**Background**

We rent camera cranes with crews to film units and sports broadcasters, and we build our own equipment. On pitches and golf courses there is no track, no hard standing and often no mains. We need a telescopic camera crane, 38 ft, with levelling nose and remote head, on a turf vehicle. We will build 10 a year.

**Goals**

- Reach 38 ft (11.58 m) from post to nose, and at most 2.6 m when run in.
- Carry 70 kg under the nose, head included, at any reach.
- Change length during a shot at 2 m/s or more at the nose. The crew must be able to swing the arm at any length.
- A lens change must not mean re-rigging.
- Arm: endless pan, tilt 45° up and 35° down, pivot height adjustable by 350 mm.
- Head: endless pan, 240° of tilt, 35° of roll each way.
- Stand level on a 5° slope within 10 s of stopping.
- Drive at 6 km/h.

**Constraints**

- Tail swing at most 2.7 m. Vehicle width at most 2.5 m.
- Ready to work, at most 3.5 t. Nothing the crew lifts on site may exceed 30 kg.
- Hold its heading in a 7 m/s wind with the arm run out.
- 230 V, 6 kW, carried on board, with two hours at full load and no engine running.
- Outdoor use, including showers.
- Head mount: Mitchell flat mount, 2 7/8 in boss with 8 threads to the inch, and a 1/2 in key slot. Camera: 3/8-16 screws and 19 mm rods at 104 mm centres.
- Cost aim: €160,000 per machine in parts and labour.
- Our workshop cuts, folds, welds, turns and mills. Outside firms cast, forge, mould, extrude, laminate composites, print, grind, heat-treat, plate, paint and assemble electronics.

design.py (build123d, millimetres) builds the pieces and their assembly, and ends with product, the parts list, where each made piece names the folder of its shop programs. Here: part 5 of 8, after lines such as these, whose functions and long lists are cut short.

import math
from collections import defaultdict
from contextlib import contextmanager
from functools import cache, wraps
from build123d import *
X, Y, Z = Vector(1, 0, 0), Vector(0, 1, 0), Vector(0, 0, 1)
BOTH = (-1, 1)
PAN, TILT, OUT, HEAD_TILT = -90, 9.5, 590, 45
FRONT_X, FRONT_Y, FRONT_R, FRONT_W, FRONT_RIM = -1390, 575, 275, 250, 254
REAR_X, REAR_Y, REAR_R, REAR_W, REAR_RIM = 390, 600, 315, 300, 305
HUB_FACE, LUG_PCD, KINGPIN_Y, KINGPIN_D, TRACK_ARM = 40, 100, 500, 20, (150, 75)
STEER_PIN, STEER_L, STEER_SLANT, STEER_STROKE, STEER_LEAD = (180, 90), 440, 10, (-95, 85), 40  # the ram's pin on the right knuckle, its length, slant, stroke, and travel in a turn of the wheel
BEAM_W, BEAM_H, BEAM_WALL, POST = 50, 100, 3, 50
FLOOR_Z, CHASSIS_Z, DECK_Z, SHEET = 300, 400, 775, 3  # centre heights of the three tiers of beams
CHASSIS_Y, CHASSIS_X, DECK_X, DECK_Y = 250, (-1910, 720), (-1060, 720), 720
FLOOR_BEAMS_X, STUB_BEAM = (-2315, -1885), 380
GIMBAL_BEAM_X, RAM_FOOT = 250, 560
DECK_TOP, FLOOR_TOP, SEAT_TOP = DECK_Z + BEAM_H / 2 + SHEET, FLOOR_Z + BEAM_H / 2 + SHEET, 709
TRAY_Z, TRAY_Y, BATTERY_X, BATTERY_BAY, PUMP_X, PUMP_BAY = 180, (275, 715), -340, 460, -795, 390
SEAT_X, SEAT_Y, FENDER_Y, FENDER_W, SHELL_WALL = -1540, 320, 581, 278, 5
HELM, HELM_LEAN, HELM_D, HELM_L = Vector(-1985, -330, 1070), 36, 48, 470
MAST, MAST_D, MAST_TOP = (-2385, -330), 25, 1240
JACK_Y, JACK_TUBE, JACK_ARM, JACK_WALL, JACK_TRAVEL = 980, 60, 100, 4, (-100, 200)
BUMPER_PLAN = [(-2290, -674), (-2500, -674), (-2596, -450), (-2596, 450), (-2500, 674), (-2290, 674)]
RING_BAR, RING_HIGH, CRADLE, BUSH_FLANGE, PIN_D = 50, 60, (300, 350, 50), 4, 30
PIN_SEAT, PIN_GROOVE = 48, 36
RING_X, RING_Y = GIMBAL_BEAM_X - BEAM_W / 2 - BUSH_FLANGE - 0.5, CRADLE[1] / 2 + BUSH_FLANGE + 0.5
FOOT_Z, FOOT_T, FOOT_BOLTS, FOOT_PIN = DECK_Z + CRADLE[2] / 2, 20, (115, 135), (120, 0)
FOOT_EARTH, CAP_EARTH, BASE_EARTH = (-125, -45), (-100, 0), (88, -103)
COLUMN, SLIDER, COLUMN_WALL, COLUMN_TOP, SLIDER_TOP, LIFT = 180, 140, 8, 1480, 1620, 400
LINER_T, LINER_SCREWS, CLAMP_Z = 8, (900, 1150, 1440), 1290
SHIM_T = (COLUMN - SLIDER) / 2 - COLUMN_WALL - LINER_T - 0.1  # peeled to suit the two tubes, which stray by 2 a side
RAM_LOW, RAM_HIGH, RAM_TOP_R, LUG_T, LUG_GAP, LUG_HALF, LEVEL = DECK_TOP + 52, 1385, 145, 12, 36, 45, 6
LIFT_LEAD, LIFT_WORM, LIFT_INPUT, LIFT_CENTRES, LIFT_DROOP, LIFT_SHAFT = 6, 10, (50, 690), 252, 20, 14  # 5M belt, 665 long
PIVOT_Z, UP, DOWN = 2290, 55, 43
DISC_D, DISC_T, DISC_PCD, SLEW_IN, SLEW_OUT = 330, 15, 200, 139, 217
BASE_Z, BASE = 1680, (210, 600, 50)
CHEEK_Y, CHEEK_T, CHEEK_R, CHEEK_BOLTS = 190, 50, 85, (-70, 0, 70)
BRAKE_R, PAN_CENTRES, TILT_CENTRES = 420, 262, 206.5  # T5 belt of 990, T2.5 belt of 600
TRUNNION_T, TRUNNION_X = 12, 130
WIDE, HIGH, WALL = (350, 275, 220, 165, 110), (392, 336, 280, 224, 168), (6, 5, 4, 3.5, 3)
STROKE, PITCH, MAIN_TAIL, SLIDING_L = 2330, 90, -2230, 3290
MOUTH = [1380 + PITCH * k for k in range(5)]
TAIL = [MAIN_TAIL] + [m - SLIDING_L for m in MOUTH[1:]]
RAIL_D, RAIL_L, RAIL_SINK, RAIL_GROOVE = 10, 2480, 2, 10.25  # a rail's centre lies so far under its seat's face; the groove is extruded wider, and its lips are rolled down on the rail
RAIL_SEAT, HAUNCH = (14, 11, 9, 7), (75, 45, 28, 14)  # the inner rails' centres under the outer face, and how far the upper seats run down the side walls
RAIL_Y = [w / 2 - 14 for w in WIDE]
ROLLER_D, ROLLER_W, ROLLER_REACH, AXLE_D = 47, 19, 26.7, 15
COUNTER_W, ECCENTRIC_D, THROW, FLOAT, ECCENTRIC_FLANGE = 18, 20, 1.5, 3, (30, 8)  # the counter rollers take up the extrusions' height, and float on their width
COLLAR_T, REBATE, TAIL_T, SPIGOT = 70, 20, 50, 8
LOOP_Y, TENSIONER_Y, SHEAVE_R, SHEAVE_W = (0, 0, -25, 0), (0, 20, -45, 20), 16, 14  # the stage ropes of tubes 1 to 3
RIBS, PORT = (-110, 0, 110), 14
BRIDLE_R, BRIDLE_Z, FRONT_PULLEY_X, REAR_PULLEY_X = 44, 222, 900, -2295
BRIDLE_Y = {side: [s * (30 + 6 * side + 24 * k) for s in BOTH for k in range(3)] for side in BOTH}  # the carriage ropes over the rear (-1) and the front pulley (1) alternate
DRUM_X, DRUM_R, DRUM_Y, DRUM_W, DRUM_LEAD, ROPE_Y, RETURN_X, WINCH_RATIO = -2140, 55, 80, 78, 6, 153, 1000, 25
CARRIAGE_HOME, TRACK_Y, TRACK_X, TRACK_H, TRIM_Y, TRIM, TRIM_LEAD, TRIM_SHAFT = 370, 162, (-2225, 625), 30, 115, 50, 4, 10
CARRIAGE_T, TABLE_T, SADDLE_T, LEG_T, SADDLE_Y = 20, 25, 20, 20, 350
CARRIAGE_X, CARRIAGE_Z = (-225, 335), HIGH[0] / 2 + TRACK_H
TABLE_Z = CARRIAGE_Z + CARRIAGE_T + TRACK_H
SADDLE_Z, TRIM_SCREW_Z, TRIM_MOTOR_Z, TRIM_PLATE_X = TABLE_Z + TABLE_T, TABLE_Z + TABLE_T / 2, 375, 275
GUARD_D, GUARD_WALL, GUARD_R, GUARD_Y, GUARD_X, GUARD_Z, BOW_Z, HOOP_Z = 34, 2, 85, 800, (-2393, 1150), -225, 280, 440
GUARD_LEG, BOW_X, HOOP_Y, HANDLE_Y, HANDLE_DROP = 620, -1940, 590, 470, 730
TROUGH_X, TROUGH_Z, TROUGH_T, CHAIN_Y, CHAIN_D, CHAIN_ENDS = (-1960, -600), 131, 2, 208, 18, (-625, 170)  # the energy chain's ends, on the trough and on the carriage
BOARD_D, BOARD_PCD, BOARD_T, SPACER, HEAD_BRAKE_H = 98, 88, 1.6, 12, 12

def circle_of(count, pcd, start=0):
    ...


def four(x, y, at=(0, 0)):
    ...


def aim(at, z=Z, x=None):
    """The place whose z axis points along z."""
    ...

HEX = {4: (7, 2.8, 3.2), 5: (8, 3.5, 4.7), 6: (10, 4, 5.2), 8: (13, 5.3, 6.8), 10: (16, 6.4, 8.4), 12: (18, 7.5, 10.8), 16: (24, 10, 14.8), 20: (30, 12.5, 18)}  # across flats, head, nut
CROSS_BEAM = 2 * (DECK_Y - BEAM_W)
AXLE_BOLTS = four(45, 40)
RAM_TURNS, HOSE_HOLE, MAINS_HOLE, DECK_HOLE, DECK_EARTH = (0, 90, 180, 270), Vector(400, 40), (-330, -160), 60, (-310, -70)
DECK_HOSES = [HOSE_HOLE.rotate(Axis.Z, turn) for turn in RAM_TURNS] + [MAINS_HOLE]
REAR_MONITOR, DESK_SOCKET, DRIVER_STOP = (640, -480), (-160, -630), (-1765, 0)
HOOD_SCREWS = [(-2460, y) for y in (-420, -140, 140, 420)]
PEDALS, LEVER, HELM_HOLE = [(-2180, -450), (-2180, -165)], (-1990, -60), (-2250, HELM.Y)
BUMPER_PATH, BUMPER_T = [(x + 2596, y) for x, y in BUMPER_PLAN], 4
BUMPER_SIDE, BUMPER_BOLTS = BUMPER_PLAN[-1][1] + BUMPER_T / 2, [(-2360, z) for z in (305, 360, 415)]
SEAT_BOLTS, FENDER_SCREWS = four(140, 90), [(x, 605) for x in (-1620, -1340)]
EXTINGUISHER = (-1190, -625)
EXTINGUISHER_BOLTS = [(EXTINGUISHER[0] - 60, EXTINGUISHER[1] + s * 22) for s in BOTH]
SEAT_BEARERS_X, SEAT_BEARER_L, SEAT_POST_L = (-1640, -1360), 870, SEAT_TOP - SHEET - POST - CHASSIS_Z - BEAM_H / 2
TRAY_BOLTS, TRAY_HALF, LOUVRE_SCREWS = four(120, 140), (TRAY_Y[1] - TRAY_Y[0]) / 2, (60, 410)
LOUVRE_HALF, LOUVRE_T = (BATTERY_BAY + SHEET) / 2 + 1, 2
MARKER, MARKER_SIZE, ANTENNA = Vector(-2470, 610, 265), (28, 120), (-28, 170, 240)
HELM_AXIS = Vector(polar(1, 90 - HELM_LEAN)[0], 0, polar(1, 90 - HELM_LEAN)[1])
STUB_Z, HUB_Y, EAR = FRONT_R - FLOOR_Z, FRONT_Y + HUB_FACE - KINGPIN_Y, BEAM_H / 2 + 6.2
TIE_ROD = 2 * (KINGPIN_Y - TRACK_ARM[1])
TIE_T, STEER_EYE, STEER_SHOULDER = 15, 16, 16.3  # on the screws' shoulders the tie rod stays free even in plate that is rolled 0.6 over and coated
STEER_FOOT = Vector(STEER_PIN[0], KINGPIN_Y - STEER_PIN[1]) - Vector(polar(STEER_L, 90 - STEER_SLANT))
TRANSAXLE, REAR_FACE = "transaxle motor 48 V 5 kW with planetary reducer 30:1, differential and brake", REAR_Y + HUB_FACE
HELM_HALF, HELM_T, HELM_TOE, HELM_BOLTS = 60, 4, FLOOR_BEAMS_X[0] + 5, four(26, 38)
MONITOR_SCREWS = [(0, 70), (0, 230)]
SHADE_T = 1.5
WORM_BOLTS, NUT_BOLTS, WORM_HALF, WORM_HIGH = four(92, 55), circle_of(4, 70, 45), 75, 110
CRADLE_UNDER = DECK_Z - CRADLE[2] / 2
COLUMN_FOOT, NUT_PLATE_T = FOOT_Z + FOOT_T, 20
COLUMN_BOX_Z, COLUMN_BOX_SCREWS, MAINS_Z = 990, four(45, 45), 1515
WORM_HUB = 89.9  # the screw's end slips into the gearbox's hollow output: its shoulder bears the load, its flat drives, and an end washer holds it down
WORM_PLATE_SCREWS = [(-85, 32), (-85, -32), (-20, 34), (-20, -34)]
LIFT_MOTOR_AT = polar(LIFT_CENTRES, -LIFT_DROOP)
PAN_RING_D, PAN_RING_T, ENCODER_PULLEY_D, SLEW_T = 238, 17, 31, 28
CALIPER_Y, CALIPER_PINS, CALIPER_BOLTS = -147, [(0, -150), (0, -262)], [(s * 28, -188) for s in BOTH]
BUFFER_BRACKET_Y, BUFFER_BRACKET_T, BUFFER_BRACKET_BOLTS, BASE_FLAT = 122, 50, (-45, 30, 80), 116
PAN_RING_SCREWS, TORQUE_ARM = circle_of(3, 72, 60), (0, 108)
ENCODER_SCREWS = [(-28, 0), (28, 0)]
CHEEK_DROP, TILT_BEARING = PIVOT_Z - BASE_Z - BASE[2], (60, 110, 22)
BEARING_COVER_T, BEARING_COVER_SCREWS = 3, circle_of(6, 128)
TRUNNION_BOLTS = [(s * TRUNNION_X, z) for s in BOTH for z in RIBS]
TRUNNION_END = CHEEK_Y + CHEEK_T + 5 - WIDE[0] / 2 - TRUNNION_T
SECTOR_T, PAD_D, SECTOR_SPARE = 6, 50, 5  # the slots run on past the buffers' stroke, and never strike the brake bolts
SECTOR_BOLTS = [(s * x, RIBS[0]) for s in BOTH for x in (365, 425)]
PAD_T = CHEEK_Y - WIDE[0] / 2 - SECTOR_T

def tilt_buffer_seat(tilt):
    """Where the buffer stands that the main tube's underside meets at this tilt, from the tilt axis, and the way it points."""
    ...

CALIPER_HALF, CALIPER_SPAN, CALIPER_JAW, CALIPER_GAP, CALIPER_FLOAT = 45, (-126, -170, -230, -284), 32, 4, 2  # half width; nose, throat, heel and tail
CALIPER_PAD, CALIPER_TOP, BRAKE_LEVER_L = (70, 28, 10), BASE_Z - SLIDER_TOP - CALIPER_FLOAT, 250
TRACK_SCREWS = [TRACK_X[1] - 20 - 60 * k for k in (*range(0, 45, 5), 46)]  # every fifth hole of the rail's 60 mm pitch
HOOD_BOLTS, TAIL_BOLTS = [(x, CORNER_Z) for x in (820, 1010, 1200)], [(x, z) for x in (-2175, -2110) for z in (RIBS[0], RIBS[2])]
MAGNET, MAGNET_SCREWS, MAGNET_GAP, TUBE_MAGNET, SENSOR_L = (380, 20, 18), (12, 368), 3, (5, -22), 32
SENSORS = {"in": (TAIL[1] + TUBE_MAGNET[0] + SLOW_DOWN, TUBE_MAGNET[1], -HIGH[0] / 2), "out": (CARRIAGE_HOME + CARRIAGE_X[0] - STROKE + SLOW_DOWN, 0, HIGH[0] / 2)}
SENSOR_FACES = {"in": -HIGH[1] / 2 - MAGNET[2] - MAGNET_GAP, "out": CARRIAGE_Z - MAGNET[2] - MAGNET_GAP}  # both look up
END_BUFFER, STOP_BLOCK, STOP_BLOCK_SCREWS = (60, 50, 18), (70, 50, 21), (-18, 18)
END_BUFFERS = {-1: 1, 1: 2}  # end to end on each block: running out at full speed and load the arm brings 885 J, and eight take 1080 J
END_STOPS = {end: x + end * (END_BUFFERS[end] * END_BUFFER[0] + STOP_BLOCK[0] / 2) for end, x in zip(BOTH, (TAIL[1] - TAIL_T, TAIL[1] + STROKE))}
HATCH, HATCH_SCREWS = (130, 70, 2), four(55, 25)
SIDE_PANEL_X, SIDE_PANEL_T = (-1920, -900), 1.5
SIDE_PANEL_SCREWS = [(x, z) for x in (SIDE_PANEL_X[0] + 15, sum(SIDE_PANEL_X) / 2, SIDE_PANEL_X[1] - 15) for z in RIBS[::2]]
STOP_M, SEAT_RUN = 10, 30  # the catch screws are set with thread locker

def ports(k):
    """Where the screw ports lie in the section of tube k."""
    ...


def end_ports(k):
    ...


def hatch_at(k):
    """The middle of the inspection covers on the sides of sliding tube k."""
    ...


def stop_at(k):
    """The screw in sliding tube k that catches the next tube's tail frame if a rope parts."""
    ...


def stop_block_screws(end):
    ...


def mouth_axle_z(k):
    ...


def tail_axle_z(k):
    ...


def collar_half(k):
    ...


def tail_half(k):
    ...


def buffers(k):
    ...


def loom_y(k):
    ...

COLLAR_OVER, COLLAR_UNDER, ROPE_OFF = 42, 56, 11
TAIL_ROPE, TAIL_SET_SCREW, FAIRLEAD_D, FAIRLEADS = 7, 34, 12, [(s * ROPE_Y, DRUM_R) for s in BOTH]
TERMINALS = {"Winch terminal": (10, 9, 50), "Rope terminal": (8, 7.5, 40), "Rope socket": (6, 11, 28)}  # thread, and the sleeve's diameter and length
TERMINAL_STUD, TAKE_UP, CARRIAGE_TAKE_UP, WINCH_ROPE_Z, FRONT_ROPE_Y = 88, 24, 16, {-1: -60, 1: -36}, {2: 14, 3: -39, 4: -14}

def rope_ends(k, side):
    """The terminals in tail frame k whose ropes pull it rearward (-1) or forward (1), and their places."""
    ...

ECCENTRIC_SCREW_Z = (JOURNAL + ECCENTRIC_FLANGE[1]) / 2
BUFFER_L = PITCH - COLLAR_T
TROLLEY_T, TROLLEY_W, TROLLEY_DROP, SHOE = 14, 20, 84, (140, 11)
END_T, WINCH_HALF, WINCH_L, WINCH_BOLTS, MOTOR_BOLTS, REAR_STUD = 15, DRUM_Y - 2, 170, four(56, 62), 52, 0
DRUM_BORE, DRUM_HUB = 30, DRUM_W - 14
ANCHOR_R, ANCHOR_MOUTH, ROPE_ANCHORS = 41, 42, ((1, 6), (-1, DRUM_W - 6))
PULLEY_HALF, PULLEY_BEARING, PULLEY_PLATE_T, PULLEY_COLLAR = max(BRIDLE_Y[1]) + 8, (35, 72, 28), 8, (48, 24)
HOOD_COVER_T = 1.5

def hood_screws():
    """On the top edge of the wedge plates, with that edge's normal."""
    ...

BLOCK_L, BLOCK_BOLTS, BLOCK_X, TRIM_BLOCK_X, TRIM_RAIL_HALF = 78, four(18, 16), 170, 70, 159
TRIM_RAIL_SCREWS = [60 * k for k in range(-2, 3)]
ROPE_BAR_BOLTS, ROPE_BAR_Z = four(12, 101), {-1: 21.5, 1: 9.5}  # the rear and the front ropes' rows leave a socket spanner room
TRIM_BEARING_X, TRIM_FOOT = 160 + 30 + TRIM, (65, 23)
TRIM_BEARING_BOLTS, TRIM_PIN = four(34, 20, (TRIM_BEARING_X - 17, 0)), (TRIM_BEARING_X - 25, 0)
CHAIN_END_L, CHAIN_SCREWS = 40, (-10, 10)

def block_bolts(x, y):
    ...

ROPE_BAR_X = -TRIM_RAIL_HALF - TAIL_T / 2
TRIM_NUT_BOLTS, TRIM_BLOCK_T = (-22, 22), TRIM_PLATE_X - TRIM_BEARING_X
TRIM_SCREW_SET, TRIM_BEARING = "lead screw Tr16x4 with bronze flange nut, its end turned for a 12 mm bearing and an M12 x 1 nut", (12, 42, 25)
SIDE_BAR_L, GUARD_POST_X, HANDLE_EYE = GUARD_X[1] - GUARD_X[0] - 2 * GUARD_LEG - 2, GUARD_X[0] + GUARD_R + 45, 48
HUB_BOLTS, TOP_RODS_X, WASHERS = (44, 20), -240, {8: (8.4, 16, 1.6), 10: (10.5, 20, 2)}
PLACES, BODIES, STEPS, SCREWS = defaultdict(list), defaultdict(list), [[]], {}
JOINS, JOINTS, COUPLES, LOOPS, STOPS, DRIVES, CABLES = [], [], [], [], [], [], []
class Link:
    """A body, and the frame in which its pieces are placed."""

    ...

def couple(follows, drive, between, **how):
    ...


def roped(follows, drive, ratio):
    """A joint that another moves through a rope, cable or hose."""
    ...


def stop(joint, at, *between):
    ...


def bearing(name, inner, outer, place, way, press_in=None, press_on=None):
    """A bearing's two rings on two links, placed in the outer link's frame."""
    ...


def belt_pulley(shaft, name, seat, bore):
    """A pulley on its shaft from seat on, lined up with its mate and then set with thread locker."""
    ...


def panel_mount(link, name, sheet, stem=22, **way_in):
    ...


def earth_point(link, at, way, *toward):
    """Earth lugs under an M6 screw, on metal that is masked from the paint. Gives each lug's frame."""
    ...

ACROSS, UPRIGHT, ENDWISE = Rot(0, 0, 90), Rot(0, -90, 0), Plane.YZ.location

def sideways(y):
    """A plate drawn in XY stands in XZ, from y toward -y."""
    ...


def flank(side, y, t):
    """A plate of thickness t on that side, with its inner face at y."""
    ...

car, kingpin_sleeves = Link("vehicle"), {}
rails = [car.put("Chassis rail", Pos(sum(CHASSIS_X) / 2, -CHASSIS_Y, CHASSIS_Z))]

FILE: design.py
axle = car.put("Front axle", Pos(FRONT_X, 0, FLOOR_Z) * ACROSS, -Z, weld=rails)
rails.append(car.put("Chassis rail", Pos(sum(CHASSIS_X) / 2, CHASSIS_Y, CHASSIS_Z), weld=axle))
floor_rear = car.put("Cross beam", Pos(FLOOR_BEAMS_X[1], 0, FLOOR_Z) * ACROSS, -Z, weld=rails)
sills = [car.put("Floor beam", Pos(sum(FLOOR_BEAMS_X) / 2, s * y, FLOOR_Z), -X, weld=floor_rear) for s in BOTH for y in (CHASSIS_Y, CROSS_BEAM / 2 - BEAM_W / 2)]
sills.append(car.put("Floor beam", Pos(sum(FLOOR_BEAMS_X) / 2, HELM.Y - HELM_HALF - HELM_T / 2, FLOOR_Z), -X, weld=floor_rear))
floor_front = car.put("Cross beam", Pos(FLOOR_BEAMS_X[0], 0, FLOOR_Z) * ACROSS, -X, weld=sills)
for s, rail in zip(BOTH, rails):
    car.put("Floor beam", Pos(FLOOR_BEAMS_X[1] + (BEAM_W + STUB_BEAM) / 2, s * CHASSIS_Y, FLOOR_Z), -Z, weld=[rail, floor_rear])
    kingpin_sleeves[s] = car.put("Kingpin sleeve", Pos(FRONT_X, s * KINGPIN_Y, FLOOR_Z), weld=axle)
    spacers = [car.put("Axle spacer", Pos(REAR_X + x, s * CHASSIS_Y + y, CHASSIS_Z - BEAM_H / 2), weld=rail) for x, y in AXLE_BOLTS]
    car.put("Axle plate", Pos(REAR_X, s * CHASSIS_Y, CHASSIS_Z + BEAM_H / 2), weld=[rail, *spacers])
car.put("Steering lug", Pos(FRONT_X + STEER_FOOT.X, STEER_FOOT.Y, FLOOR_Z - EAR + STEER_SHOULDER), X, weld=axle)
bearers = {}
for x in (DECK_X[0] + BEAM_W / 2, -RAM_FOOT, -GIMBAL_BEAM_X, GIMBAL_BEAM_X, RAM_FOOT, DECK_X[1] - BEAM_W / 2):
    posts = [car.put("Deck post", Pos(x, s * CHASSIS_Y, (CHASSIS_Z + DECK_Z) / 2) * UPRIGHT, weld=rail) for s, rail in zip(BOTH, rails)]
    bearers[x] = car.put("Gimbal beam" if abs(x) == GIMBAL_BEAM_X else "Cross beam", Pos(x, 0, DECK_Z) * ACROSS, weld=posts)
gimbal_beams = [bearers[s * GIMBAL_BEAM_X] for s in BOTH]
gimbal_sleeves = [car.put("Gimbal sleeve", aim((s * (GIMBAL_BEAM_X - BEAM_W / 2), 0, DECK_Z), s * X), s * X, weld=b, travel=60) for s, b in zip(BOTH, gimbal_beams)]
ram_beams = {s: car.put("Ram beam", Pos(0, s * RAM_FOOT, DECK_Z), weld=gimbal_beams) for s in BOTH}
sides = [car.put("Deck side beam", Pos(sum(DECK_X) / 2, s * (DECK_Y - BEAM_W / 2), DECK_Z), s * Y, weld=list(bearers.values())) for s in BOTH]
jack_arm = car.put("Jack arm", Pos(DECK_X[1] + JACK_ARM / 2, 0, DECK_Z - BEAM_H / 2) * ACROSS, X, weld=[*sides, bearers[DECK_X[1] - BEAM_W / 2]])
deck = car.put("Deck plate", Pos(0, 0, DECK_TOP - SHEET), weld=[*sides, *bearers.values(), *ram_beams.values()])
floor = car.put("Floor plate", Pos(0, 0, FLOOR_TOP - SHEET), weld=[floor_front, *sills])
bumper = car.put("Bumper", Pos(BUMPER_PLAN[2][0], 0, 0) * Rot(-90, 0, 0), -X, weld=floor)
for s in BOTH:
    car.put("Bumper bracket", flank(s, BUMPER_SIDE - BUMPER_T - 6, 6), weld=floor_front)
seat_bearers = []
for x in SEAT_BEARERS_X:
    posts = [car.put("Seat post", Pos(x, s * CHASSIS_Y, CHASSIS_Z + (BEAM_H + SEAT_POST_L) / 2) * UPRIGHT, weld=rail) for s, rail in zip(BOTH, rails)]
    seat_bearers.append(car.put("Seat bearer", Pos(x, 0, SEAT_TOP - SHEET - POST / 2) * ACROSS, weld=posts))
seat_base = car.put("Seat base", weld=[floor, *rails, *seat_bearers])
for x, y in EXTINGUISHER_BOLTS:
    car.put("Clinch stud M6", Pos(x, y, SEAT_TOP - SHEET), -Z, press=seat_base, travel=30)
helm_bracket = car.put("Helm bracket", Pos(0, HELM.Y, 0), weld=floor)
for s in BOTH:
    car.put("Helm cheek", Pos(0, HELM.Y, 0) * flank(s, HELM_HALF, HELM_T), weld=[floor, helm_bracket])
car.put("Monitor mast", Pos(*MAST, FLOOR_TOP), weld=floor)
car.put("Monitor post", Pos(*REAR_MONITOR, DECK_TOP), weld=deck)
car.put("Lamp arm", way=-X, weld=bumper)
trays = {}
for s, rail, side in zip(BOTH, rails, sides):
    for name, x, width in (("Battery tray", BATTERY_X, BATTERY_BAY), ("Pump tray", PUMP_X, PUMP_BAY)):
        trays[name, s] = car.at(Pos(x, s * sum(TRAY_Y) / 2, TRAY_Z) * Rot(0, 0, 90 + 90 * s))
        walls = [trays[name, s].put("Tray side", Pos((e * width - SHEET) / 2, 0, 0) * ENDWISE, -Y, weld=[rail, side]) for e in BOTH]
        trays[name, s].put(name, way=-Y, weld=walls)
        for e, wall in zip(BOTH, walls if name == "Battery tray" else ()):
            for z in LOUVRE_SCREWS:
                trays[name, s].put("Clinch nut M6", aim((e * (width - SHEET) / 2, 12 - TRAY_HALF, z), -e * X), -e * X, press=wall, travel=20)
    jack = car.at(Pos(DECK_X[1] + JACK_ARM + JACK_TUBE / 2, s * JACK_Y, 0))
    leg = jack.at(Location(), f"jack leg {s + 3 >> 1}")
    unit = [jack.place("Jack tube"), leg.place("Jack leg")]
    jack.step(unit, X)
    JOINS.append([unit[0], jack_arm, "weld"])
    leg.joint(leg.body, "slide", car, (0, 0, 400), Z, JACK_TRAVEL, holds_by=unit)  # wound down, it takes the load off its tyre, or finds lower ground
for turn, under_lugs in zip(RAM_TURNS, (bearers[RAM_FOOT], ram_beams[1], bearers[-RAM_FOOT], ram_beams[-1])):
    for s in BOTH:
        car.at(Rot(0, 0, turn)).put("Ram lug", Pos(RAM_FOOT, 0, RAM_LOW) * flank(s, LUG_GAP / 2, LUG_T), weld=[under_lugs, deck])

# running gear
rear = Link("rear axle", Pos(REAR_X, 0, REAR_R))
transaxle = [car.place("Transaxle case", rear.frame), rear.place("Rear axle", aim((0, 0, 0), Y))]
car.step(transaxle, -Z)
car.screws("Hex bolt", 12, 130, [(REAR_X + x, s * CHASSIS_Y + y) for s in BOTH for x, y in AXLE_BOLTS], CHASSIS_Z + BEAM_H / 2 + 8)
rear.joint("drive", "hinge", car, axis=Y)
DRIVES.append({"joint": "drive", "by": transaxle, "rated": 720, "peak": 2150, "speed": 370, "brake": True})


def road_wheel(hub, size):
    with hub.group(f"{hub.body} wheel {len(PLACES[size + ' wheel']) + 1}"):
        rim = hub.put(f"{size} wheel", Pos(0, 0, -HUB_FACE))
        hub.put(f"{size} tyre", Pos(0, 0, -HUB_FACE), in_place="opened", press=rim)
    hub.screws("Hex bolt", 12, 25, circle_of(4, LUG_PCD), 12)


knuckles = {}
for s, hand in zip(BOTH, ("Left", "Right")):
    road_wheel(rear.at(aim((0, s * REAR_FACE, 0), s * Y)), "Rear")
    knuckles[s] = Link(f"{hand.lower()} knuckle", Pos(FRONT_X, s * KINGPIN_Y, FLOOR_Z))
    hub = knuckles[s].at(aim((0, s * HUB_Y, STUB_Z), s * Y), f"{hand.lower()} front wheel")
    for up in BOTH:
        car.put("Kingpin bush", knuckles[s].frame * aim((0, 0, up * (BEAM_H / 2 + 4)), -up * Z), up * Z, press=kingpin_sleeves[s], travel=40)
    car.step([knuckles[s].place(f"{hand} knuckle"), hub.place("Front hub")], s * Y)
    knuckles[s].put("Kingpin", aim((0, 0, EAR + 14), -Z), travel=170)
    knuckles[s].nut(16, (0, 0, -EAR - 14), -Z, "Lock nut")
    road_wheel(hub, "Front")
    knuckles[s].joint(knuckles[s].body, "hinge", car)
    hub.joint(hub.body, "hinge", knuckles[s])
tie = Link("tie rod", Pos(FRONT_X + TRACK_ARM[0], 0, FLOOR_Z - EAR - 14))
tie.put("Tie rod", Pos(0, 0, 0.15 - STEER_SHOULDER) * ACROSS, -Z)
for s in BOTH:
    knuckles[s].put("Shoulder screw", aim((TRACK_ARM[0], -s * TRACK_ARM[1], -EAR - 14), -Z), -Z)
tie.joint("tie rod", "hinge", knuckles[-1], (0, -TIE_ROD / 2, -STEER_SHOULDER / 2))
LOOPS.append({"between": [tie.body, knuckles[1].body], "at": tie.point(0, TIE_ROD / 2, -STEER_SHOULDER / 2), "axis": [0, 0, 1]})
assist = Link("steering ram", Pos(FRONT_X + STEER_FOOT.X, STEER_FOOT.Y, FLOOR_Z - EAR + STEER_SHOULDER / 2) * Rot(0, 0, -STEER_SLANT))
assist_rod = assist.at(Location(), "steering rod")
steering_ram = [assist.place("Steering barrel"), assist_rod.place("Steering rod")]
assist.step(steering_ram, path=[X * 135, -Z * 300])
car.put("Shoulder screw", assist.frame * aim((0, 0, STEER_SHOULDER / 2), -Z), -Z)
knuckles[1].put("Shoulder screw", Pos(STEER_PIN[0], -STEER_PIN[1], -EAR), path=[Z * 40, X * 60, -Z * 400])
assist.joint(assist.body, "hinge", car)
assist_rod.joint(assist_rod.body, "slide", assist, (0, 150, 0), Y)
LOOPS.append({"between": [assist_rod.body, knuckles[1].body], "at": assist.point(0, STEER_L, 0), "axis": [0, 0, 1]})

# power, body and fittings
for s in BOTH:
    car.screws("Button screw", 10, 20, [(x, s * BUMPER_SIDE, z) for x, z in BUMPER_BOLTS], way=s * Y)
for at, z in [(at, DECK_TOP) for at in DECK_HOSES] + [(HELM_HOLE, FLOOR_TOP)]:
    car.put("Deck grommet", Pos(Vector(at) + Z * z), travel=20)
deck_earth = earth_point(car, (*DECK_EARTH, DECK_TOP), Z, -X, X)
panel_mount(car.at(Pos(*DRIVER_STOP, SEAT_TOP)), "Stop button", SHEET)
panel_mount(car.at(Pos(*DESK_SOCKET, DECK_TOP)), "Desk socket", SHEET, path=[-Z * 130, -Y * 400])
for (name, s), bay in trays.items():
    bay.put("Battery" if name == "Battery tray" else "Hydraulic pack" if s < 0 else "Inverter", Pos(0, 0, SHEET), -Y)
    bay.screws("Hex bolt", 8, 16, TRAY_BOLTS, 0, -Z)
    if name == "Battery tray":
        bay.put("Louvre panel", Pos(0, -TRAY_HALF - 7, 0) * Rot(-90, 0, 0), -Y)
        for end in BOTH:
            bay.screws("Button screw", 6, 10, [(end * (LOUVRE_HALF + 1), 12 - TRAY_HALF, z) for z in LOUVRE_SCREWS], way=end * X)
for s in BOTH:
    car.put("Seat", Pos(SEAT_X, s * SEAT_Y, SEAT_TOP))
    car.screws("Hex bolt", 8, 16, [(SEAT_X + x, s * SEAT_Y + y) for x, y in SEAT_BOLTS], SEAT_TOP - SHEET, -Z)
    with car.group(f"fender {s + 3 >> 1}", s * Y):
        fender = car.put("Fender", Pos(FRONT_X, s * FENDER_Y, 0))
        for x, y in FENDER_SCREWS:
            car.put("Insert M6", Pos(x, s * y, SEAT_TOP - SHEET), press=fender, travel=10)
    car.screws("Button screw", 6, 10, [(x, s * y) for x, y in FENDER_SCREWS], SEAT_TOP)
for name, at in (("Brake pedal", PEDALS[0]), ("Pedal", PEDALS[1]), ("Drive lever", LEVER)):
    car.put(name, Pos(*at, FLOOR_TOP))
    car.screws("Button screw", 6, 10, [(at[0] + s * 30, at[1]) for s in BOTH], FLOOR_TOP - SHEET, -Z)
helm = Link("steering wheel", aim(HELM, HELM_AXIS))
helm_unit = [car.place("Helm", helm.frame), helm.place("Helm shaft")]
helm.step(helm_unit)
car.at(helm.frame).screws("Hex bolt", 8, 16, HELM_BOLTS, 3 - HELM_L, -Z)
car.put("Hood", Pos(0, 0, FLOOR_TOP))
for s in BOTH:
    car.put("Side marker", aim((MARKER.X, s * MARKER.Y, FLOOR_TOP + MARKER.Z), s * Y), s * Y)
car.screws("Button screw", 6, 18, HOOD_SCREWS, FLOOR_TOP - SHEET, -Z)
helm.put("Steering wheel")
helm.screws("Button screw", 8, 25, [(0, 0)], -4)
helm.joint("steer", "hinge", car, (0, 0, -100), span=[360 * end / STEER_LEAD for end in STEER_STROKE], holds_by=helm_unit)
roped(assist_rod.body, "steer", STEER_LEAD / 360)  # the oil that the helm meters into the two hoses, at the piston side's rate both ways
for end in STEER_STROKE:
    stop("steer", 360 * end / STEER_LEAD, *steering_ram)
screens = [car.at(Pos(*MAST, MAST_TOP) * Rot(0, 0, 180)), car.at(Pos(*REAR_MONITOR, DECK_TOP + 70))]
for screen in screens:
    screen.put("Monitor")
    screen.screws("Set screw", 8, 20, [(0, -MAST_D / 2 - 20, -15)], way=-Y)
    screen.put("Sun shade", Rot(0, 0, -90))
    for s in BOTH:
        screen.screws("Button screw", 5, 10, [(x, s * (200 + SHADE_T), z) for x, z in MONITOR_SCREWS], way=s * Y)
screens[0].put("Antenna", aim(ANTENNA, -X, Z), -X, travel=20)
for x in (-2860, -2740):
    car.put("Work lamp", Pos(x, 0, 945 + MAST_D / 2))
    car.screws("Cap screw", 8, 35, [(x, 0)], 945 - MAST_D / 2, -Z)
# What lies on the deck is strapped down for driving; the straps are left off
car.put("Flight case", Pos(-845, -545, DECK_TOP), rests=deck)
car.put("Generator", Pos(-860, -220, DECK_TOP), rests=deck)
car.put("Jack pad", Pos(380, -545, DECK_TOP), rests=deck)
car.put("Extinguisher", Pos(*EXTINGUISHER, SEAT_TOP))
for x, y in EXTINGUISHER_BOLTS:
    car.nut(6, (x, y, SEAT_TOP + 5), Z, "Lock nut")

# ---------------------------------------------------------------- levelling column
ring, column = Link("gimbal ring", Pos(0, 0, DECK_Z)), Link("column")
for s, sleeve in zip(BOTH, gimbal_sleeves):
    car.put("Gimbal bush", aim((s * (GIMBAL_BEAM_X - BEAM_W / 2), 0, DECK_Z), s * X), -s * X, press=sleeve, travel=60)
with ring.group("gimbal"):
    end_bar = ring.put("Ring end bar", Pos(RING_BAR / 2 - RING_X, 0, 0) * ACROSS)
    side_bars = [ring.put("Ring side bar", Pos(0, s * (RING_Y + RING_BAR / 2), 0), s * Y, weld=end_bar) for s in BOTH]
    ring.put("Ring end bar", Pos(RING_X - RING_BAR / 2, 0, 0) * Rot(0, 0, -90), X, weld=side_bars)
    for s, bar in zip(BOTH, side_bars):
        ring.put("Gimbal bush", aim((0, s * RING_Y, 0), s * Y), -s * Y, press=bar, travel=60)
    cradle = column.put("Cradle", Pos(0, 0, DECK_Z))
    for s in BOTH:
        column.put("Gimbal pin", aim((0, s * CRADLE[1] / 2, DECK_Z), s * Y), s * Y, travel=125)
        column.screws("Set screw", 8, 20, [(0, s * (CRADLE[1] / 2 - PIN_GROOVE))], DECK_Z - PIN_D / 2 + 3 - 20, -Z)
    column.put("Locating pin", Pos(*FOOT_PIN, FOOT_Z - 20), press=cradle)
for s in BOTH:
    ring.put("Gimbal pin", aim((s * RING_X, 0, 0), s * X), path=[s * X * 118, -Z * 95, Y * 900])
    ring.screws("Set screw", 8, 20, [(s * (RING_X - PIN_GROOVE), 0)], 3 - PIN_D / 2 - 20, -Z)
ring.joint("level across", "hinge", car, axis=X, span=(-LEVEL, LEVEL))
column.joint("level along", "hinge", ring, (0, 0, DECK_Z), Y, (-LEVEL, LEVEL))

under = column.at(Pos(0, 0, CRADLE_UNDER))
screw = under.at(Location(), "lift screw")
worm = column.at(aim((LIFT_INPUT[0], WORM_HALF, LIFT_INPUT[1]), Y), "lift worm")
lift_rotor = column.at(aim((LIFT_INPUT[0] + LIFT_MOTOR_AT[0], WORM_HALF, LIFT_INPUT[1] + LIFT_MOTOR_AT[1]), Y), "lift rotor")
with column.group("lift drive", path=[-Z * 45, -X * 300, -Z * 700]):
    worm_box = [under.place("Lift gearbox"), screw.place("Lift worm wheel"), worm.place("Lift worm")]
    column.step(worm_box)
    side = column.at(Pos(LIFT_INPUT[0], 0, LIFT_INPUT[1]) * sideways(WORM_HALF + 8))
    side.put("Lift motor plate", way=-Z)
    side.screws("Cap screw", 8, 25, WORM_PLATE_SCREWS, 0, -Z)
    lift_motor = [Link("column", lift_rotor.frame).place("Lift motor"), lift_rotor.place("Lift armature")]
    column.step(lift_motor, -Y)
    side.screws("Button screw", 6, 18, four(40, 40, LIFT_MOTOR_AT), 0, -Z)
    lift_pulleys = [belt_pulley(worm, "Lift big pulley", 17, LIFT_SHAFT), belt_pulley(lift_rotor, "Lift small pulley", 17, LIFT_SHAFT)]
    lift_belt = side.put("Lift belt", Pos(0, 0, -27) * Rot(0, 0, -LIFT_DROOP), in_place="wound")
under.screws("Cap screw", 10, 40, WORM_BOLTS, -14, -Z)

slider, liner_back = Link("slider"), COLUMN / 2 - COLUMN_WALL - SHIM_T
with column.group("column"):
    foot = column.put("Column foot", Pos(0, 0, FOOT_Z))
    tube = column.put("Column tube", weld=foot)
    column.put("Column collar", Pos(0, 0, COLUMN_TOP - 22), weld=tube)
    flats = [column.at(Rot(0, 0, turn)) for turn in RAM_TURNS]
    for face in flats:
        face.put("Clamp boss", aim((COLUMN / 2, 0, CLAMP_Z), X), X, weld=tube)
        for s in BOTH:
            face.put("Column lug", Pos(RAM_TOP_R, 0, RAM_HIGH) * flank(s, LUG_GAP / 2, LUG_T), X, weld=tube)
    for face in flats:
        with face.group(f"liner {len(PLACES['Column liner']) + 1}", travel=700):
            liner = face.put("Column liner", Pos(liner_back - LINER_T, 0, 0) * ENDWISE)
            for z in LINER_SCREWS:
                face.put("Insert M6", aim((liner_back, 0, z), X), X, press=liner, travel=10)
            face.put("Liner shim", Pos(liner_back, 0, 0) * ENDWISE, X)
        face.screws("Button screw", 6, 18, [(COLUMN / 2, 0, z) for z in LINER_SCREWS], way=X)
    foot_earth = earth_point(column, (*FOOT_EARTH, COLUMN_FOOT), Z, -X, -Y)
column.screws("Cap screw", 20, 50, four(*FOOT_BOLTS), COLUMN_FOOT)
with slider.group("slider", travel=800):
    nut_plate = slider.put("Nut plate", Pos(0, 0, COLUMN_FOOT))
    inner = slider.put("Slider tube", Pos(0, 0, (COLUMN_FOOT + NUT_PLATE_T + SLIDER_TOP - 20) / 2) * UPRIGHT, weld=nut_plate)
    slider.put("Column cap", Pos(0, 0, SLIDER_TOP - 20), weld=inner)
    lift_set = [screw.place("Lift screw"), slider.place("Lift nut", Pos(0, 0, COLUMN_FOOT))]
    slider.step(lift_set, -Z)
    slider.screws("Cap screw", 8, 25, NUT_BOLTS, COLUMN_FOOT - 8, -Z)
    cap_earth = earth_point(slider, (*CAP_EARTH, SLIDER_TOP - 20), -Z, -Y)
slider.put("Column grommet", aim((-SLIDER / 2, 0, MAINS_Z), -X), -X, travel=20)
screw_end = screw.at(aim((0, 0, -WORM_HUB), -Z))
screw_end.put("End washer", travel=40)
screw_end.screws("Button screw", 10, 20, [(0, 0)], 4, travel=45)  # with thread locker
for face in flats:  # the clamps press the liners on the slider, are locked by their nuts, and are slackened before lifting
    face.screws("Set screw", 20, 60, [(liner_back + 60, 0, CLAMP_Z)], way=X)
    face.nut(20, (COLUMN / 2 + 18, 0, CLAMP_Z), X)
slider.joint("lift", "slide", column, (0, 0, CLAMP_Z), Z, (0, LIFT))
stop("lift", 0, nut_plate, foot)
stop("lift", LIFT, *lift_set)
screw.joint("lift screw", "hinge", column, (0, 0, -40))
worm.joint("lift worm", "hinge", column, (0, 0, -40))
lift_rotor.joint("lift rotor", "hinge", column, (0, 0, -60))
couple("lift screw", "lift", lift_set, ratio=-360 / LIFT_LEAD, unit=True)
couple("lift worm", "lift screw", [worm_box[2], worm_box[1]], ratio=LIFT_WORM, unit=True)
couple("lift rotor", "lift worm", lift_pulleys[::-1], belt=lift_belt)
DRIVES.append({"joint": "lift", "by": lift_motor, "rated": 23000, "peak": 25000, "speed": 12, "brake": True})  # no brake: the screw locks itself
column_box = column.at(aim((0, -COLUMN / 2, COLUMN_BOX_Z), -Y))
column_box.put("Column box")
column_box.screws("Button screw", 5, 10, COLUMN_BOX_SCREWS, 4)

rams = []
for k, turn in enumerate(RAM_TURNS, 1):
    low, high = Vector(RAM_FOOT, 0, RAM_LOW), Vector(RAM_TOP_R, 0, RAM_HIGH)
    along = (high - low).normalized()
    barrel = Link(f"ram {k}", Rot(0, 0, turn) * aim(low, along, Y.cross(along)))
    piston, seat, top = barrel.at(Location(), f"ram rod {k}"), car.at(Rot(0, 0, turn)), column.at(Rot(0, 0, turn))
    unit = [barrel.place("Ram barrel"), piston.place("Ram rod"), seat.place("Ram ball", aim(low, Y)), top.place("Ram ball", aim(high, Y))]
    seat.step(unit, (X + Z).normalized(), travel=150)
    for link, at in ((seat, low), (top, high)):
        link.put("Ram pin", aim(at + Y * (LUG_GAP / 2 + LUG_T), Y), Y, travel=90)
        link.nut(16, at - Y * (LUG_GAP / 2 + LUG_T), -Y, "Lock nut")
    barrel.joint(barrel.body, "ball", car)
    piston.joint(piston.body, "slide", barrel, (0, 0, 300))
    LOOPS.append({"type": "ball", "between": [piston.body, "column"], "at": top.point(high), "axis": top.way(Y)})
    rams.append((barrel, unit))
for joint, (barrel, unit) in zip(("level along", "level across"), rams):
    DRIVES.append({"joint": joint, "by": unit[:2], "rated": 16000, "peak": 18000, "speed": 2, "brake": True})  # two opposed rams at 120 bar share each axis, and their valves hold it

# ---------------------------------------------------------------- fulcrum
slider.put("Pan disc", Pos(0, 0, SLIDER_TOP))
slider.screws("Sunk screw", 10, 30, circle_of(8, DISC_PCD, 22.5), SLIDER_TOP + DISC_T)
pan_pulley = slider.put("Pan pulley", Pos(0, 0, SLIDER_TOP + DISC_T))
fulcrum = Link("fulcrum", Rot(0, 0, PAN))
fulcrum.step([slider.place("Pan bearing inner ring", Pos(0, 0, BASE_Z - SLEW_T)), fulcrum.place("Pan bearing outer ring", Pos(0, 0, BASE_Z - SLEW_T))])
slider.screws("Cap screw", 8, 50, circle_of(12, SLEW_IN), BASE_Z - 9)
ARM = fulcrum.frame * Pos(0, 0, PIVOT_Z) * Rot(0, TILT, 0)
main = Link("main tube", ARM)
pan_shaft = fulcrum.at(aim((0, PAN_CENTRES, BASE_Z), -Z), "pan encoder")
tilt_shaft = fulcrum.at(aim((0, CHEEK_Y + CHEEK_T, PIVOT_Z - TILT_CENTRES), Y), "tilt encoder")


def encoder(shaft, name, seat, width):
    """An encoder, and its pinion from seat on; gives the pinion."""
    case = Link("fulcrum", shaft.frame)
    unit = [case.place("Encoder"), shaft.place(f"{name} encoder shaft")]
    case.step(unit, travel=60)
    case.screws("Button screw", 4, 10, ENCODER_SCREWS, 3)
    shaft.joint(shaft.body, "hinge", fulcrum, (0, 0, -10))
    pinion = shaft.put(f"{name} pinion", Pos(0, 0, seat), travel=30)
    shaft.screws("Set screw", 3, 6, [(2.4 + 6, 0, seat + width / 2)], way=X, travel=20)
    return pinion


caliper, tilt_buffers = fulcrum.at(Pos(0, 0, SLIDER_TOP)), {}
with fulcrum.group("fulcrum"):
    fulcrum_base = fulcrum.put("Fulcrum base", Pos(0, 0, BASE_Z) * ACROSS)
    for s, hand in zip(BOTH, ("right", "left")):
        cheek = fulcrum.at(aim((0, s * (CHEEK_Y + CHEEK_T), PIVOT_Z), -s * Y, s * X))
        axle_end = main.at(aim((0, s * (WIDE[0] / 2 + TRUNNION_T), 0), s * Y))
        with cheek.group(f"{hand} cheek", Y):
            plate = cheek.put("Cheek")
            rings = bearing("Tilt bearing", main, cheek, Pos(0, 0, CHEEK_T - TILT_BEARING[2] - 2), Z, press_in=plate)
            with axle_end.group(f"{hand} trunnion", -Z):
                flange = axle_end.put("Trunnion plate", Pos(0, 0, -TRUNNION_T))
                pin = axle_end.put("Trunnion", weld=flange)
            JOINS.append([rings[0], pin, "press"])
            outside = cheek.at(aim((0, 0, 0), -Z))
            outside.put("Bearing cover")
            outside.screws("Button screw", 4, 10, BEARING_COVER_SCREWS, BEARING_COVER_T)
        fulcrum.screws("Cap screw", 12, 60, [(x, s * (CHEEK_Y + CHEEK_T / 2)) for x in CHEEK_BOLTS], BASE_Z + 15, -Z)
    pan_pinion, tilt_pinion = encoder(pan_shaft, "Pan", 30, 14), encoder(tilt_shaft, "Tilt", 5, 10)
    tilt_pulley = axle_end.put("Tilt pulley", Pos(0, 0, TRUNNION_END))
    axle_end.screws("Button screw", 6, 18, circle_of(2, 36), TRUNNION_END + 10)
    tilt_belt = fulcrum.put("Tilt belt", aim((0, CHEEK_Y + CHEEK_T + 7, PIVOT_Z), Y, -Z), in_place="wound")
    for s in BOTH:
        bracket = fulcrum.at(Pos(0, 0, PIVOT_Z) * flank(s, BUFFER_BRACKET_Y, BUFFER_BRACKET_T))
        bracket.put("Buffer bracket", way=Y, travel=100)
        for end in (-UP, DOWN):
            at, up = tilt_buffer_seat(end)
            tilt_buffers[end] = bracket.put("Tilt buffer", aim(at + Z * (BUFFER_BRACKET_T / 2), up), up, travel=30)
        fulcrum.screws("Cap screw", 12, 60, [(x, s * (BUFFER_BRACKET_Y + BUFFER_BRACKET_T / 2)) for x in BUFFER_BRACKET_BOLTS], BASE_Z + 15, -Z)
    for at in CALIPER_PINS:
        caliper.put("Caliper pin", Pos(*at, CALIPER_TOP - 24), -Z, press=fulcrum_base, travel=90)
    caliper.put("Pan caliper", way=-Z, travel=90)
    caliper.put("Caliper pad", Pos(0, CALIPER_Y, DISC_T), -Z)
fulcrum.screws("Cap screw", 8, 60, circle_of(12, SLEW_OUT, 15), BASE_Z + BASE[2] - 15)
fulcrum.step([slider.place("Pan slip ring", Pos(0, 0, SLIDER_TOP + DISC_T)), fulcrum.place("Pan slip ring rotor", Pos(0, 0, SLIDER_TOP + DISC_T))], travel=110)
slider.screws("Button screw", 5, 10, PAN_RING_SCREWS, SLIDER_TOP + DISC_T + 4)
fulcrum.screws("Button screw", 5, 10, [TORQUE_ARM], BASE_Z + BASE[2] + 2)
pan_belt = fulcrum.put("Pan belt", Pos(0, 0, SLIDER_TOP + DISC_T + 3) * ACROSS, in_place="wound")  # it lies loose on the disc before the fulcrum goes on, and is hooked over the pinion now
with caliper.group("caliper jaw", -Z, travel=40):
    caliper.put("Caliper jaw")
    pan_brake = caliper.put("Caliper pad", Pos(0, CALIPER_Y, -CALIPER_PAD[2]))
caliper.screws("Cap screw", 12, 40, CALIPER_BOLTS, 15 - CALIPER_GAP - CALIPER_JAW, -Z, path=[-Z * 65, -Y * 600])
caliper.put("Brake lever", Pos(0, CALIPER_Y, -CALIPER_PAD[2]) * Rot(0, 0, -90), -Z, travel=45)
base_earth = earth_point(fulcrum, (*BASE_EARTH, BASE_Z + BASE[2]), Z, Y, X)
fulcrum.joint("pan", "hinge", slider, (0, 0, BASE_Z - SLEW_T / 2), holds_by=[pan_brake, "Pan disc-1"])
couple("pan encoder", "pan", [pan_pinion, pan_pulley], belt=pan_belt)
couple("tilt encoder", "tilt", [tilt_pinion, tilt_pulley], belt=tilt_belt)

# ---------------------------------------------------------------- arm
tubes = [main] + [Link(f"tube {k}", ARM * Pos(k * OUT, 0, 0)) for k in range(1, 5)]
carriage = Link("carriage", ARM * Pos(CARRIAGE_HOME - OUT, 0, 0))
saddle = carriage.at(Location(), "saddle")
drums = main.at(aim((DRUM_X, 0, 0), Y), "drums")
winch_rotor = main.at(aim((MAIN_TAIL + WINCH_L, 0, 0), -X), "winch rotor")
extrusions, collars, tail_frames, trolleys, end_buffers, stage_buffers, rope_pulleys = [], {}, {}, {}, {}, {}, []

def rail_up(k):
    """A tube with its rails slid into their grooves, whose lips are then rolled down on them."""
    link, h = tubes[k], HIGH[k] / 2
    extrusions.append(link.put(f"Tube {k}" if k else "Main tube", Pos(TAIL[k], 0, 0)))
    for s, up in four(1, 1):
        if k:
            link.put("Guide rail", aim((MOUTH[k] - REBATE - 2, s * RAIL_Y[k], up * (h - RAIL_SINK)), -X), X, crimp=extrusions[k], travel=SLIDING_L)
        if k < 4:
            link.put("Guide rail", aim((TAIL[k + 1] - 78, s * RAIL_Y[k + 1], up * (h - RAIL_SEAT[k])), X), -X, crimp=extrusions[k], travel=SLIDING_L)


def roller_set(frame, stage, loop, height, depth, axle, half, set_screw, out):
    """Rollers and sheaves on their two axles in a collar or tail frame; out: the way from its free face. The counter rollers are a collar's upper and a tail frame's lower ones."""
    for up in BOTH:
        counter = up == out.Z
        seats = [frame.at(aim(Vector(s * RAIL_Y[stage], up * height, depth) + out * THROW * counter, -s * X, out)) for s in BOTH]
        if counter:
            for seat in seats:
                with seat.group(f"counter roller {len(PLACES['Counter roller']) + 1}", X, travel=60):
                    seat.put("Eccentric bush")
                    seat.put("Counter roller", way=-Z, travel=30)
        else:
            frame.step([seat.place("Track roller") for seat in seats], out, travel=60)
        if 0 < loop < 4:
            frame.put("Rope sheave", aim((LOOP_Y[loop], up * height, depth), X), out, travel=60)
        frame.put(axle, aim((0, up * height, depth), X), X, travel=2 * half + 5)
        frame.screws("Set screw", 6, 16, [Vector(set_screw, up * height, depth) + out * (AXLE_D / 2 + 16)], way=out)
        for seat in seats * counter:
            seat.screws("Set screw", 5, 8, [(AXLE_D / 2 - THROW + 8, 0, ECCENTRIC_SCREW_Z)], way=X)


def end_stops(end):
    """Buffers on four of the main tube's ribs, which the first tail frame meets when run in (-1) or out (1)."""
    for s, up in four(1, 1):
        seat = main.at(aim((END_STOPS[end], s * (WIDE[0] / 2 - PORT), up * RIBS[2]), s * Y))
        with seat.group(f"end stop {len(PLACES['Stop block']) + 1}", Z if end > 0 else -X):
            end_buffers[end] = seat.put("Stop block")
            for k in range(END_BUFFERS[end]):
                end_buffers[end] = seat.put("End buffer", Pos(-end * (STOP_BLOCK[0] / 2 + (k + 0.5) * END_BUFFER[0]), 0, -STOP_BLOCK[2] / 2), -end * X, glue=end_buffers[end])


def rope_pulley(name, kind, x, way):
    """A six-groove pulley on its shaft between two plates."""
    fixed = main.at(aim((x, 0, BRIDLE_Z), Y))
    wheel = fixed.at(Location(), name)
    with main.group(name, way, travel=250):
        rope_pulleys.append(wheel.put(kind))
        for s in BOTH:
            bearing("Pulley bearing", main, wheel, aim((0, 0, s * PULLEY_HALF), -s * Z), s * Z, press_in=rope_pulleys[-1])
    spacers = [main.at(aim((x, s * PULLEY_HALF, BRIDLE_Z), s * Y, Z)) for s in BOTH]
    for spacer in spacers:
        spacer.put("Pulley spacer", way=X, travel=250)
    fixed.put("Pulley shaft", travel=380)
    for spacer in spacers:
        spacer.screws("Set screw", 6, 10, [(PULLEY_BEARING[0] / 2 + 10, 0, PULLEY_COLLAR[1] / 2)], way=X)
    for s in BOTH:
        end = fixed.at(aim((0, 0, s * (WIDE[0] / 2 + PULLEY_PLATE_T)), s * Z))
        end.put("End washer", travel=30)
        end.screws("Button screw", 10, 20, [(0, 0)], 4)
    wheel.joint(name, "hinge", main)


sleeves = defaultdict(list)


def anchor(link, key, name, x, places, side, out, back_nut=False):
    """Terminals through the frame whose middle is at x, for ropes that leave toward side. out: how much of the stud stands out on the rope's side; back_nut: one of its two nuts lies there."""
    m, _, length = TERMINALS[name]
    seats = [link.at(aim((x + side * (TAIL_T / 2 + out), y, z), side * X)) for y, z in places]
    for seat in seats:
        if back_nut:
            with seat.group(f"{name.lower()} {len(PLACES[name]) + 1}", travel=TERMINAL_STUD):
                seat.put(name)
                seat.nut(m, (0, 0, HEX[m][2] - out), -Z)
        else:
            seat.put(name, travel=TERMINAL_STUD)
        for k in range(2 - back_nut):
            seat.nut(m, (0, 0, -out - TAIL_T - k * HEX[m][2]), -Z, travel=TERMINAL_STUD - TAIL_T - out)
    sleeves[key, name, side] += [seat.at(Pos(0, 0, length)) for seat in seats]


def side_screws(kind, d, length, points, t, sides=BOTH):
    """Screws through a plate of thickness t into the main tube's sides."""
    for s in sides:
        main.screws(kind, d, length, [(x, s * (WIDE[0] / 2 + t), z) for x, z in points], way=s * Y)


driver_boards = []


def board_on_pillars(link, seat=0, brake=0):
    """The driver board, on three pillars that are screwed in through a plate of thickness seat; brake: the height of one that lies under it."""
    holes, top = circle_of(3, BOARD_PCD, 90), seat + SPACER + brake
    link.step([link.place("Long pillar" if brake else "Board pillar", Pos(x, y, seat)) for x, y in holes], travel=20)
    link.put("Driver board", Pos(0, 0, top), travel=60)
    link.screws("Button screw", 3, 6, holes, top + BOARD_T)
    driver_boards.append(link.at(Pos(0, 0, top + BOARD_T)))


def zone_magnet(seat):
    seat.put("Magnet", way=-Z, travel=30)
    seat.screws("Cap screw", 4, 16, [(x, 0) for x in MAGNET_SCREWS], 7 - MAGNET[2], -Z)


def nest(k):
    """Tube k with all that runs in it, built up from the innermost tube outward."""
    link, face = tubes[k], COLLAR_T - REBATE
    rail_up(k)
    if k:
        trolleys[k] = link.at(Pos(MOUTH[k] - REBATE - BUFFER_L / 2 - OUT / 2, loom_y(k), -HIGH[k] / 2), f"trolley {k}")
        with trolleys[k].group(f"trolley {k}", X, travel=OUT):
            trolleys[k].put("Cable trolley", sideways(0))
            trolleys[k].put("Loom hook", Pos(0, 0, -TROLLEY_DROP), -Z, travel=20)
    if k == 4:
        return
    n = k + 1
    mouth, tail = link.at(Pos(MOUTH[k], 0, 0) * ENDWISE), tubes[n].at(Pos(TAIL[n], 0, 0) * ENDWISE)
    with tubes[n].group(f"tube {n}", X, travel=SLIDING_L):
        nest(n)
        with mouth.group(f"collar {k}", -Z, travel=SLIDING_L):
            collars[k] = mouth.put(f"Collar {k}" if k else "Main collar")
            roller_set(mouth, n, k, mouth_axle_z(k), face / 2, f"Mouth axle {n}", collar_half(k), RAIL_Y[n] + 26, Z)
            if n < 4:
                for side, y, out in ((1, LOOP_Y[n], 0), (-1, TENSIONER_Y[n], TAKE_UP)):  # each loop is drawn taut from the collar's face
                    anchor(link, f"collar {k}", "Rope socket", MOUTH[k] + face / 2, [(y, up * (HIGH[n] / 2 + ROPE_OFF)) for up in BOTH], side, out)
            stage_buffers[k] = [mouth.place("Buffer", Pos(y, z, face)) for y, z in buffers(k)]
            mouth.step(stage_buffers[k], travel=20)
        with tail.group(f"tail frame {n}", -Z, travel=60):
            tail_frames[n] = tail.put(f"Tail frame {n}")
            roller_set(tail, n, n, tail_axle_z(n), -TAIL_T / 2, f"Tail axle {n}", tail_half(n), RAIL_Y[n] - TAIL_SET_SCREW, -Z)
            for side in BOTH:
                for name, places in rope_ends(n, side).items():
                    adjusts = name == "Winch terminal" or name == "Rope socket" and side > 0  # these set where the tube stands
                    anchor(tubes[n], f"tail {n}", name, TAIL[n] - TAIL_T / 2, places, side, TAKE_UP * adjusts, adjusts)
            if not k:
                for y, z in FAIRLEADS:
                    tail.put("Fairlead", aim((y, z, -TAIL_T / 2), -Z), -Z, press=tail_frames[n], travel=40)
        tail.screws("Cap screw", 8, 60, end_ports(n), 9 - TAIL_T, -Z)
        if not k:
            for s in BOTH:
                main.put("Return pulley", aim((RETURN_X, s * ROPE_Y, 0), s * Y), s * Y)
            end_stops(1)
            zone_magnet(tubes[n].at(Pos(TAIL[n] + TUBE_MAGNET[0], TUBE_MAGNET[1], -HIGH[n] / 2)))
    x, z = stop_at(k)
    for s in BOTH if k else ():
        link.screws("Set screw", STOP_M, 25, [(x, s * WIDE[k] / 2, z)], way=s * Y)
        hatch = link.at(aim((hatch_at(k)[0], s * WIDE[k] / 2, hatch_at(k)[1]), s * Y))
        hatch.put("Inspection cover", travel=30)
        hatch.screws("Sunk screw", 3, 6, HATCH_SCREWS, HATCH[2])
    mouth.screws("Cap screw", 8, 60, end_ports(k), face - 9)
    link.put("Loom hook", Pos(MOUTH[k] + face / 2 - 10, loom_y(k), -HIGH[k] / 2 - COLLAR_UNDER), -Z, travel=20)


with main.group("arm", travel=700):
    nest(0)
    side_screws("Button screw", 10, 30, [(RETURN_X, 0)], 0)
    side_screws("Button screw", 10, 30, stop_block_screws(1), 0)
    end_stops(-1)
    side_screws("Button screw", 10, 30, stop_block_screws(-1), 0)
    with main.group("telescope drive", -X, travel=520):
        end = main.at(Pos(MAIN_TAIL - END_T, 0, 0) * ENDWISE)
        end.put("End plate")
        winch = [main.place("Winch gearbox", Pos(DRUM_X, 0, 0)), drums.place("Winch shaft"), winch_rotor.place("Winch pinion")]
        main.step(winch, X)
        end.screws("Sunk screw", 10, 30, WINCH_BOLTS, 0, -Z)
        motor = Link("main tube", winch_rotor.frame)
        winch_motor = [motor.place("Winch motor"), winch_rotor.place("Winch armature")]
        main.step(winch_motor, X)
        JOINS.append([winch_motor[1], winch[2], "press"])
        motor.screws("Cap screw", 8, 25, four(MOTOR_BOLTS, MOTOR_BOLTS), -12, -Z)
        for s in BOTH:
            hub = drums.at(aim((0, 0, s * DRUM_Y), s * Z))
            hub.put("Drum" if s < 0 else "Left drum", travel=80)
            for e, z in ROPE_ANCHORS:
                hub.screws("Set screw", 6, 10, [(e * (ANCHOR_R + 11), 0, z)], way=e * X)
            hub.put("End washer", Pos(0, 0, DRUM_HUB), travel=30)
            hub.screws("Button screw", 10, 20, [(0, 0)], DRUM_HUB + 4)
        main.put("Sensor box", Pos(DRUM_X, 0, 85))
        main.screws("Button screw", 4, 10, [(DRUM_X + s * 42, 0) for s in BOTH], 88)
    end.screws("Cap screw", 8, 35, ports(0), 0, -Z)
    for name, (x, y, z) in SENSORS.items():
        main.put("Limit sensor", Pos(x, y, SENSOR_FACES[name]), Z * math.copysign(1, z), travel=SENSOR_L + 5)

    for s in BOTH:
        main.put("Wedge plate", flank(s, WIDE[0] / 2, PULLEY_PLATE_T), s * Y)
    side_screws("Button screw", 10, 30, HOOD_BOLTS, PULLEY_PLATE_T)
    rope_pulley("front pulley", "Rope pulley", FRONT_PULLEY_X, Z)
    main.put("Pulley hood")
    points, normal = hood_screws()
    normal = Vector(normal.X, 0, normal.Y)
    main.screws("Button screw", 3, 6, [Vector(v.X, s * (WIDE[0] + PULLEY_PLATE_T) / 2, v.Y) + normal * HOOD_COVER_T for v in points for s in BOTH], way=normal)

    for s in BOTH:
        main.step([main.place("Track rail", Pos(0, s * TRACK_Y, HIGH[0] / 2)), *[carriage.place("Track block", Pos(e * BLOCK_X, s * TRACK_Y, HIGH[0] / 2)) for e in BOTH]])
    main.screws("Cap screw", 5, 20, [(x, s * TRACK_Y) for x in TRACK_SCREWS for s in BOTH], HIGH[0] / 2 + 9)
    trim_screw = carriage.at(aim((0, 0, TRIM_SCREW_Z), X), "trim screw")
    trim_rotor = carriage.at(aim((TRIM_PLATE_X, 0, TRIM_MOTOR_Z), X), "trim rotor")
    deck_z = CARRIAGE_Z + CARRIAGE_T
    with carriage.group("carriage"):
        carriage_plate = carriage.put("Carriage plate", Pos(0, 0, CARRIAGE_Z))
        zone_magnet(carriage.at(Pos(CARRIAGE_X[0], 0, CARRIAGE_Z)))
        rope_bar = carriage.put("Rope bar", Pos(ROPE_BAR_X, 0, deck_z))
        carriage.screws("Cap screw", 10, 40, [(ROPE_BAR_X + x, y) for x, y in ROPE_BAR_BOLTS], CARRIAGE_Z, -Z)
        for side in BOTH:
            anchor(carriage, "carriage", "Rope terminal", ROPE_BAR_X, [(y, deck_z + ROPE_BAR_Z[side]) for y in BRIDLE_Y[side]], side, CARRIAGE_TAKE_UP, True)
        for s in BOTH:
            carriage.step([carriage.place("Trim rail", Pos(0, s * TRIM_Y, deck_z)), *[saddle.place("Trim block", Pos(e * TRIM_BLOCK_X, s * TRIM_Y, deck_z)) for e in BOTH]])
        carriage.screws("Cap screw", 5, 20, [(x, s * TRIM_Y) for x in TRIM_RAIL_SCREWS[::2] for s in BOTH], deck_z + 9)
        carriage.screws("Cap screw", 5, 20, [(x, s * TRIM_Y) for x in TRIM_RAIL_SCREWS[1::2] for s in BOTH], deck_z + 9)
        STEPS[-1][-1]["aside"] = {f"Trim block-{k + 1}": carriage.way(X * 38 * e) for k, e in enumerate(BOTH * 2)}
        saddle.put("Trim table", Pos(0, 0, TABLE_Z))
        saddle.screws("Cap screw", 5, 25, block_bolts(TRIM_BLOCK_X, TRIM_Y), SADDLE_Z - 6)
        trim_set = [trim_screw.place("Trim screw"), saddle.place("Trim nut", aim((160, 0, TRIM_SCREW_Z), X))]
        carriage.step(trim_set, X, travel=100)
        saddle.screws("Cap screw", 6, 20, [(170, y, TRIM_SCREW_Z) for y in TRIM_NUT_BOLTS], way=X)
        post = carriage.at(Pos(TRIM_BEARING_X, 0, TRIM_SCREW_Z) * ENDWISE)
        with post.group("trim bearings", travel=100):
            trim_post = post.put("Trim bearing block")
            bearing("Trim bearing", trim_screw, post, Pos(0, 0, TRIM_BLOCK_T - TRIM_BEARING[2]), Z, trim_post)
        trim_screw.put("Trim lock nut", Pos(0, 0, TRIM_PLATE_X), travel=40)
        carriage.put("Locating pin", Pos(*TRIM_PIN, CARRIAGE_Z), -Z, press=carriage_plate, travel=50)
        carriage.step([carriage.place("Washer M10", aim((*at, CARRIAGE_Z), -Z)) for at in TRIM_BEARING_BOLTS], -Z, travel=40)
        carriage.screws("Cap screw", 10, 40, TRIM_BEARING_BOLTS, CARRIAGE_Z - WASHERS[10][2], -Z)
        carriage.put("Chain end", Pos(CHAIN_ENDS[1], CHAIN_Y, deck_z))
        carriage.screws("Cap screw", 4, 30, [(CHAIN_ENDS[1], CHAIN_Y + y) for y in CHAIN_SCREWS], CARRIAGE_Z, -Z)
    carriage.screws("Cap screw", 5, 25, block_bolts(BLOCK_X, TRACK_Y), deck_z)
side_screws("Cap screw", 10, 20, TRUNNION_BOLTS, TRUNNION_T - 7.5)
for s in BOTH:
    main.put("Brake sector", flank(s, WIDE[0] / 2, SECTOR_T), path=[-Z * 48, -X * 1000])
side_screws("Button screw", 10, 20, SECTOR_BOLTS, SECTOR_T)

for s in BOTH:
    brake = fulcrum.at(aim((0, s * CHEEK_Y, PIVOT_Z - BRAKE_R), s * Y))
    pad = brake.put("Brake pad", Pos(0, 0, -PAD_T), X, travel=150)
    brake.put("Brake pad", Pos(0, 0, -2 * PAD_T - SECTOR_T), -Z, travel=40)
    brake.put("Brake bolt", Pos(0, 0, -2 * PAD_T - SECTOR_T), -Z, travel=130)
    brake.put("Handwheel", Pos(0, 0, CHEEK_T), travel=60)
main.joint("tilt", "hinge", fulcrum, axis=Y, span=(-UP - TILT, DOWN - TILT), holds_by=[pad, "Brake sector-2"], after={"telescope": -OUT, "lift": LIFT, "nose": -70, "handle": 70})
for end, buffer in tilt_buffers.items():
    stop("tilt", end - TILT, extrusions[0], buffer)

for k in range(1, 5):
    name = f"stage {k}" if k > 1 else "telescope"
    tubes[k].joint(name, "slide", tubes[k - 1], (MOUTH[k - 1] - OUT, 0, 0), X, (-OUT, STROKE - OUT) if k == 1 else None)
    trolleys[k].joint(f"trolley {k}", "slide", tubes[k], (0, 0, -4), X)
    roped(f"trolley {k}", "telescope", -0.5)
    if k > 1:
        roped(name, f"stage {k - 1}" if k > 2 else "telescope", 1)
stop("telescope", -OUT, stage_buffers[0][0], collars[1])
stop("telescope", STROKE - OUT, end_buffers[1], tail_frames[1])
carriage.joint("carriage", "slide", main, (0, 0, CARRIAGE_Z - 15), X)
roped("carriage", "telescope", -1)
drums.joint("drums", "hinge", main)
roped("drums", "telescope", -math.degrees(1 / DRUM_R))
winch_rotor.joint("winch rotor", "hinge", main, (0, 0, -100))
couple("winch rotor", "drums", [winch[2], winch[1]], ratio=WINCH_RATIO, unit=True)
DRIVES.append({"joint": "telescope", "by": winch_motor, "rated": 3200, "peak": 6400, "speed": 650, "brake": True})

for s in BOTH:
    main.put("Side panel", flank(s, WIDE[0] / 2, SIDE_PANEL_T), s * Y, travel=30)
side_screws("Button screw", 5, 10, SIDE_PANEL_SCREWS, SIDE_PANEL_T)

# guards
with main.group("tail guard", -X):
    rear_bow = main.put("Guard bow", Pos(GUARD_X[0], 0, GUARD_Z))
    cheeks = [main.put("Tail cheek", flank(s, WIDE[0] / 2, PULLEY_PLATE_T), X, weld=rear_bow) for s in BOTH]
    posts = [main.put("Guard post", Pos(GUARD_POST_X, s * GUARD_Y, GUARD_Z), weld=rear_bow) for s in BOTH]
    top_bow = main.put("Top bow", path=[-X * 25, Z * 200], weld=[rear_bow, *cheeks, *posts])
    main.put("Top hoop", Pos(GUARD_X[0], 0, BOW_Z), weld=top_bow)
    handle = main.at(Pos(GUARD_X[0], 0, GUARD_Z) * Rot(0, -TILT, 0), "handle")
    eyes = [handle.place("Handle eye", aim((0, s * HANDLE_Y, 0), Y)) for s in BOTH]
    STEPS[-1][1:1] = [{"put": [copy], "along": rear_bow} for copy in eyes]  # they are slid on before the tube is bent
    for s in BOTH:
        main.put("Stop ring", aim((GUARD_X[0], s * (HANDLE_Y - 25.5), GUARD_Z), -s * Y), X, weld=rear_bow, travel=40)
    handle.put("Pull handle", way=-Z, weld=eyes)
handle.joint("handle", "hinge", main, axis=Y, slack=True)
side_screws("Button screw", 10, 20, TAIL_BOLTS, PULLEY_PLATE_T)
rope_pulley("rear pulley", "Rear rope pulley", REAR_PULLEY_X, Z)
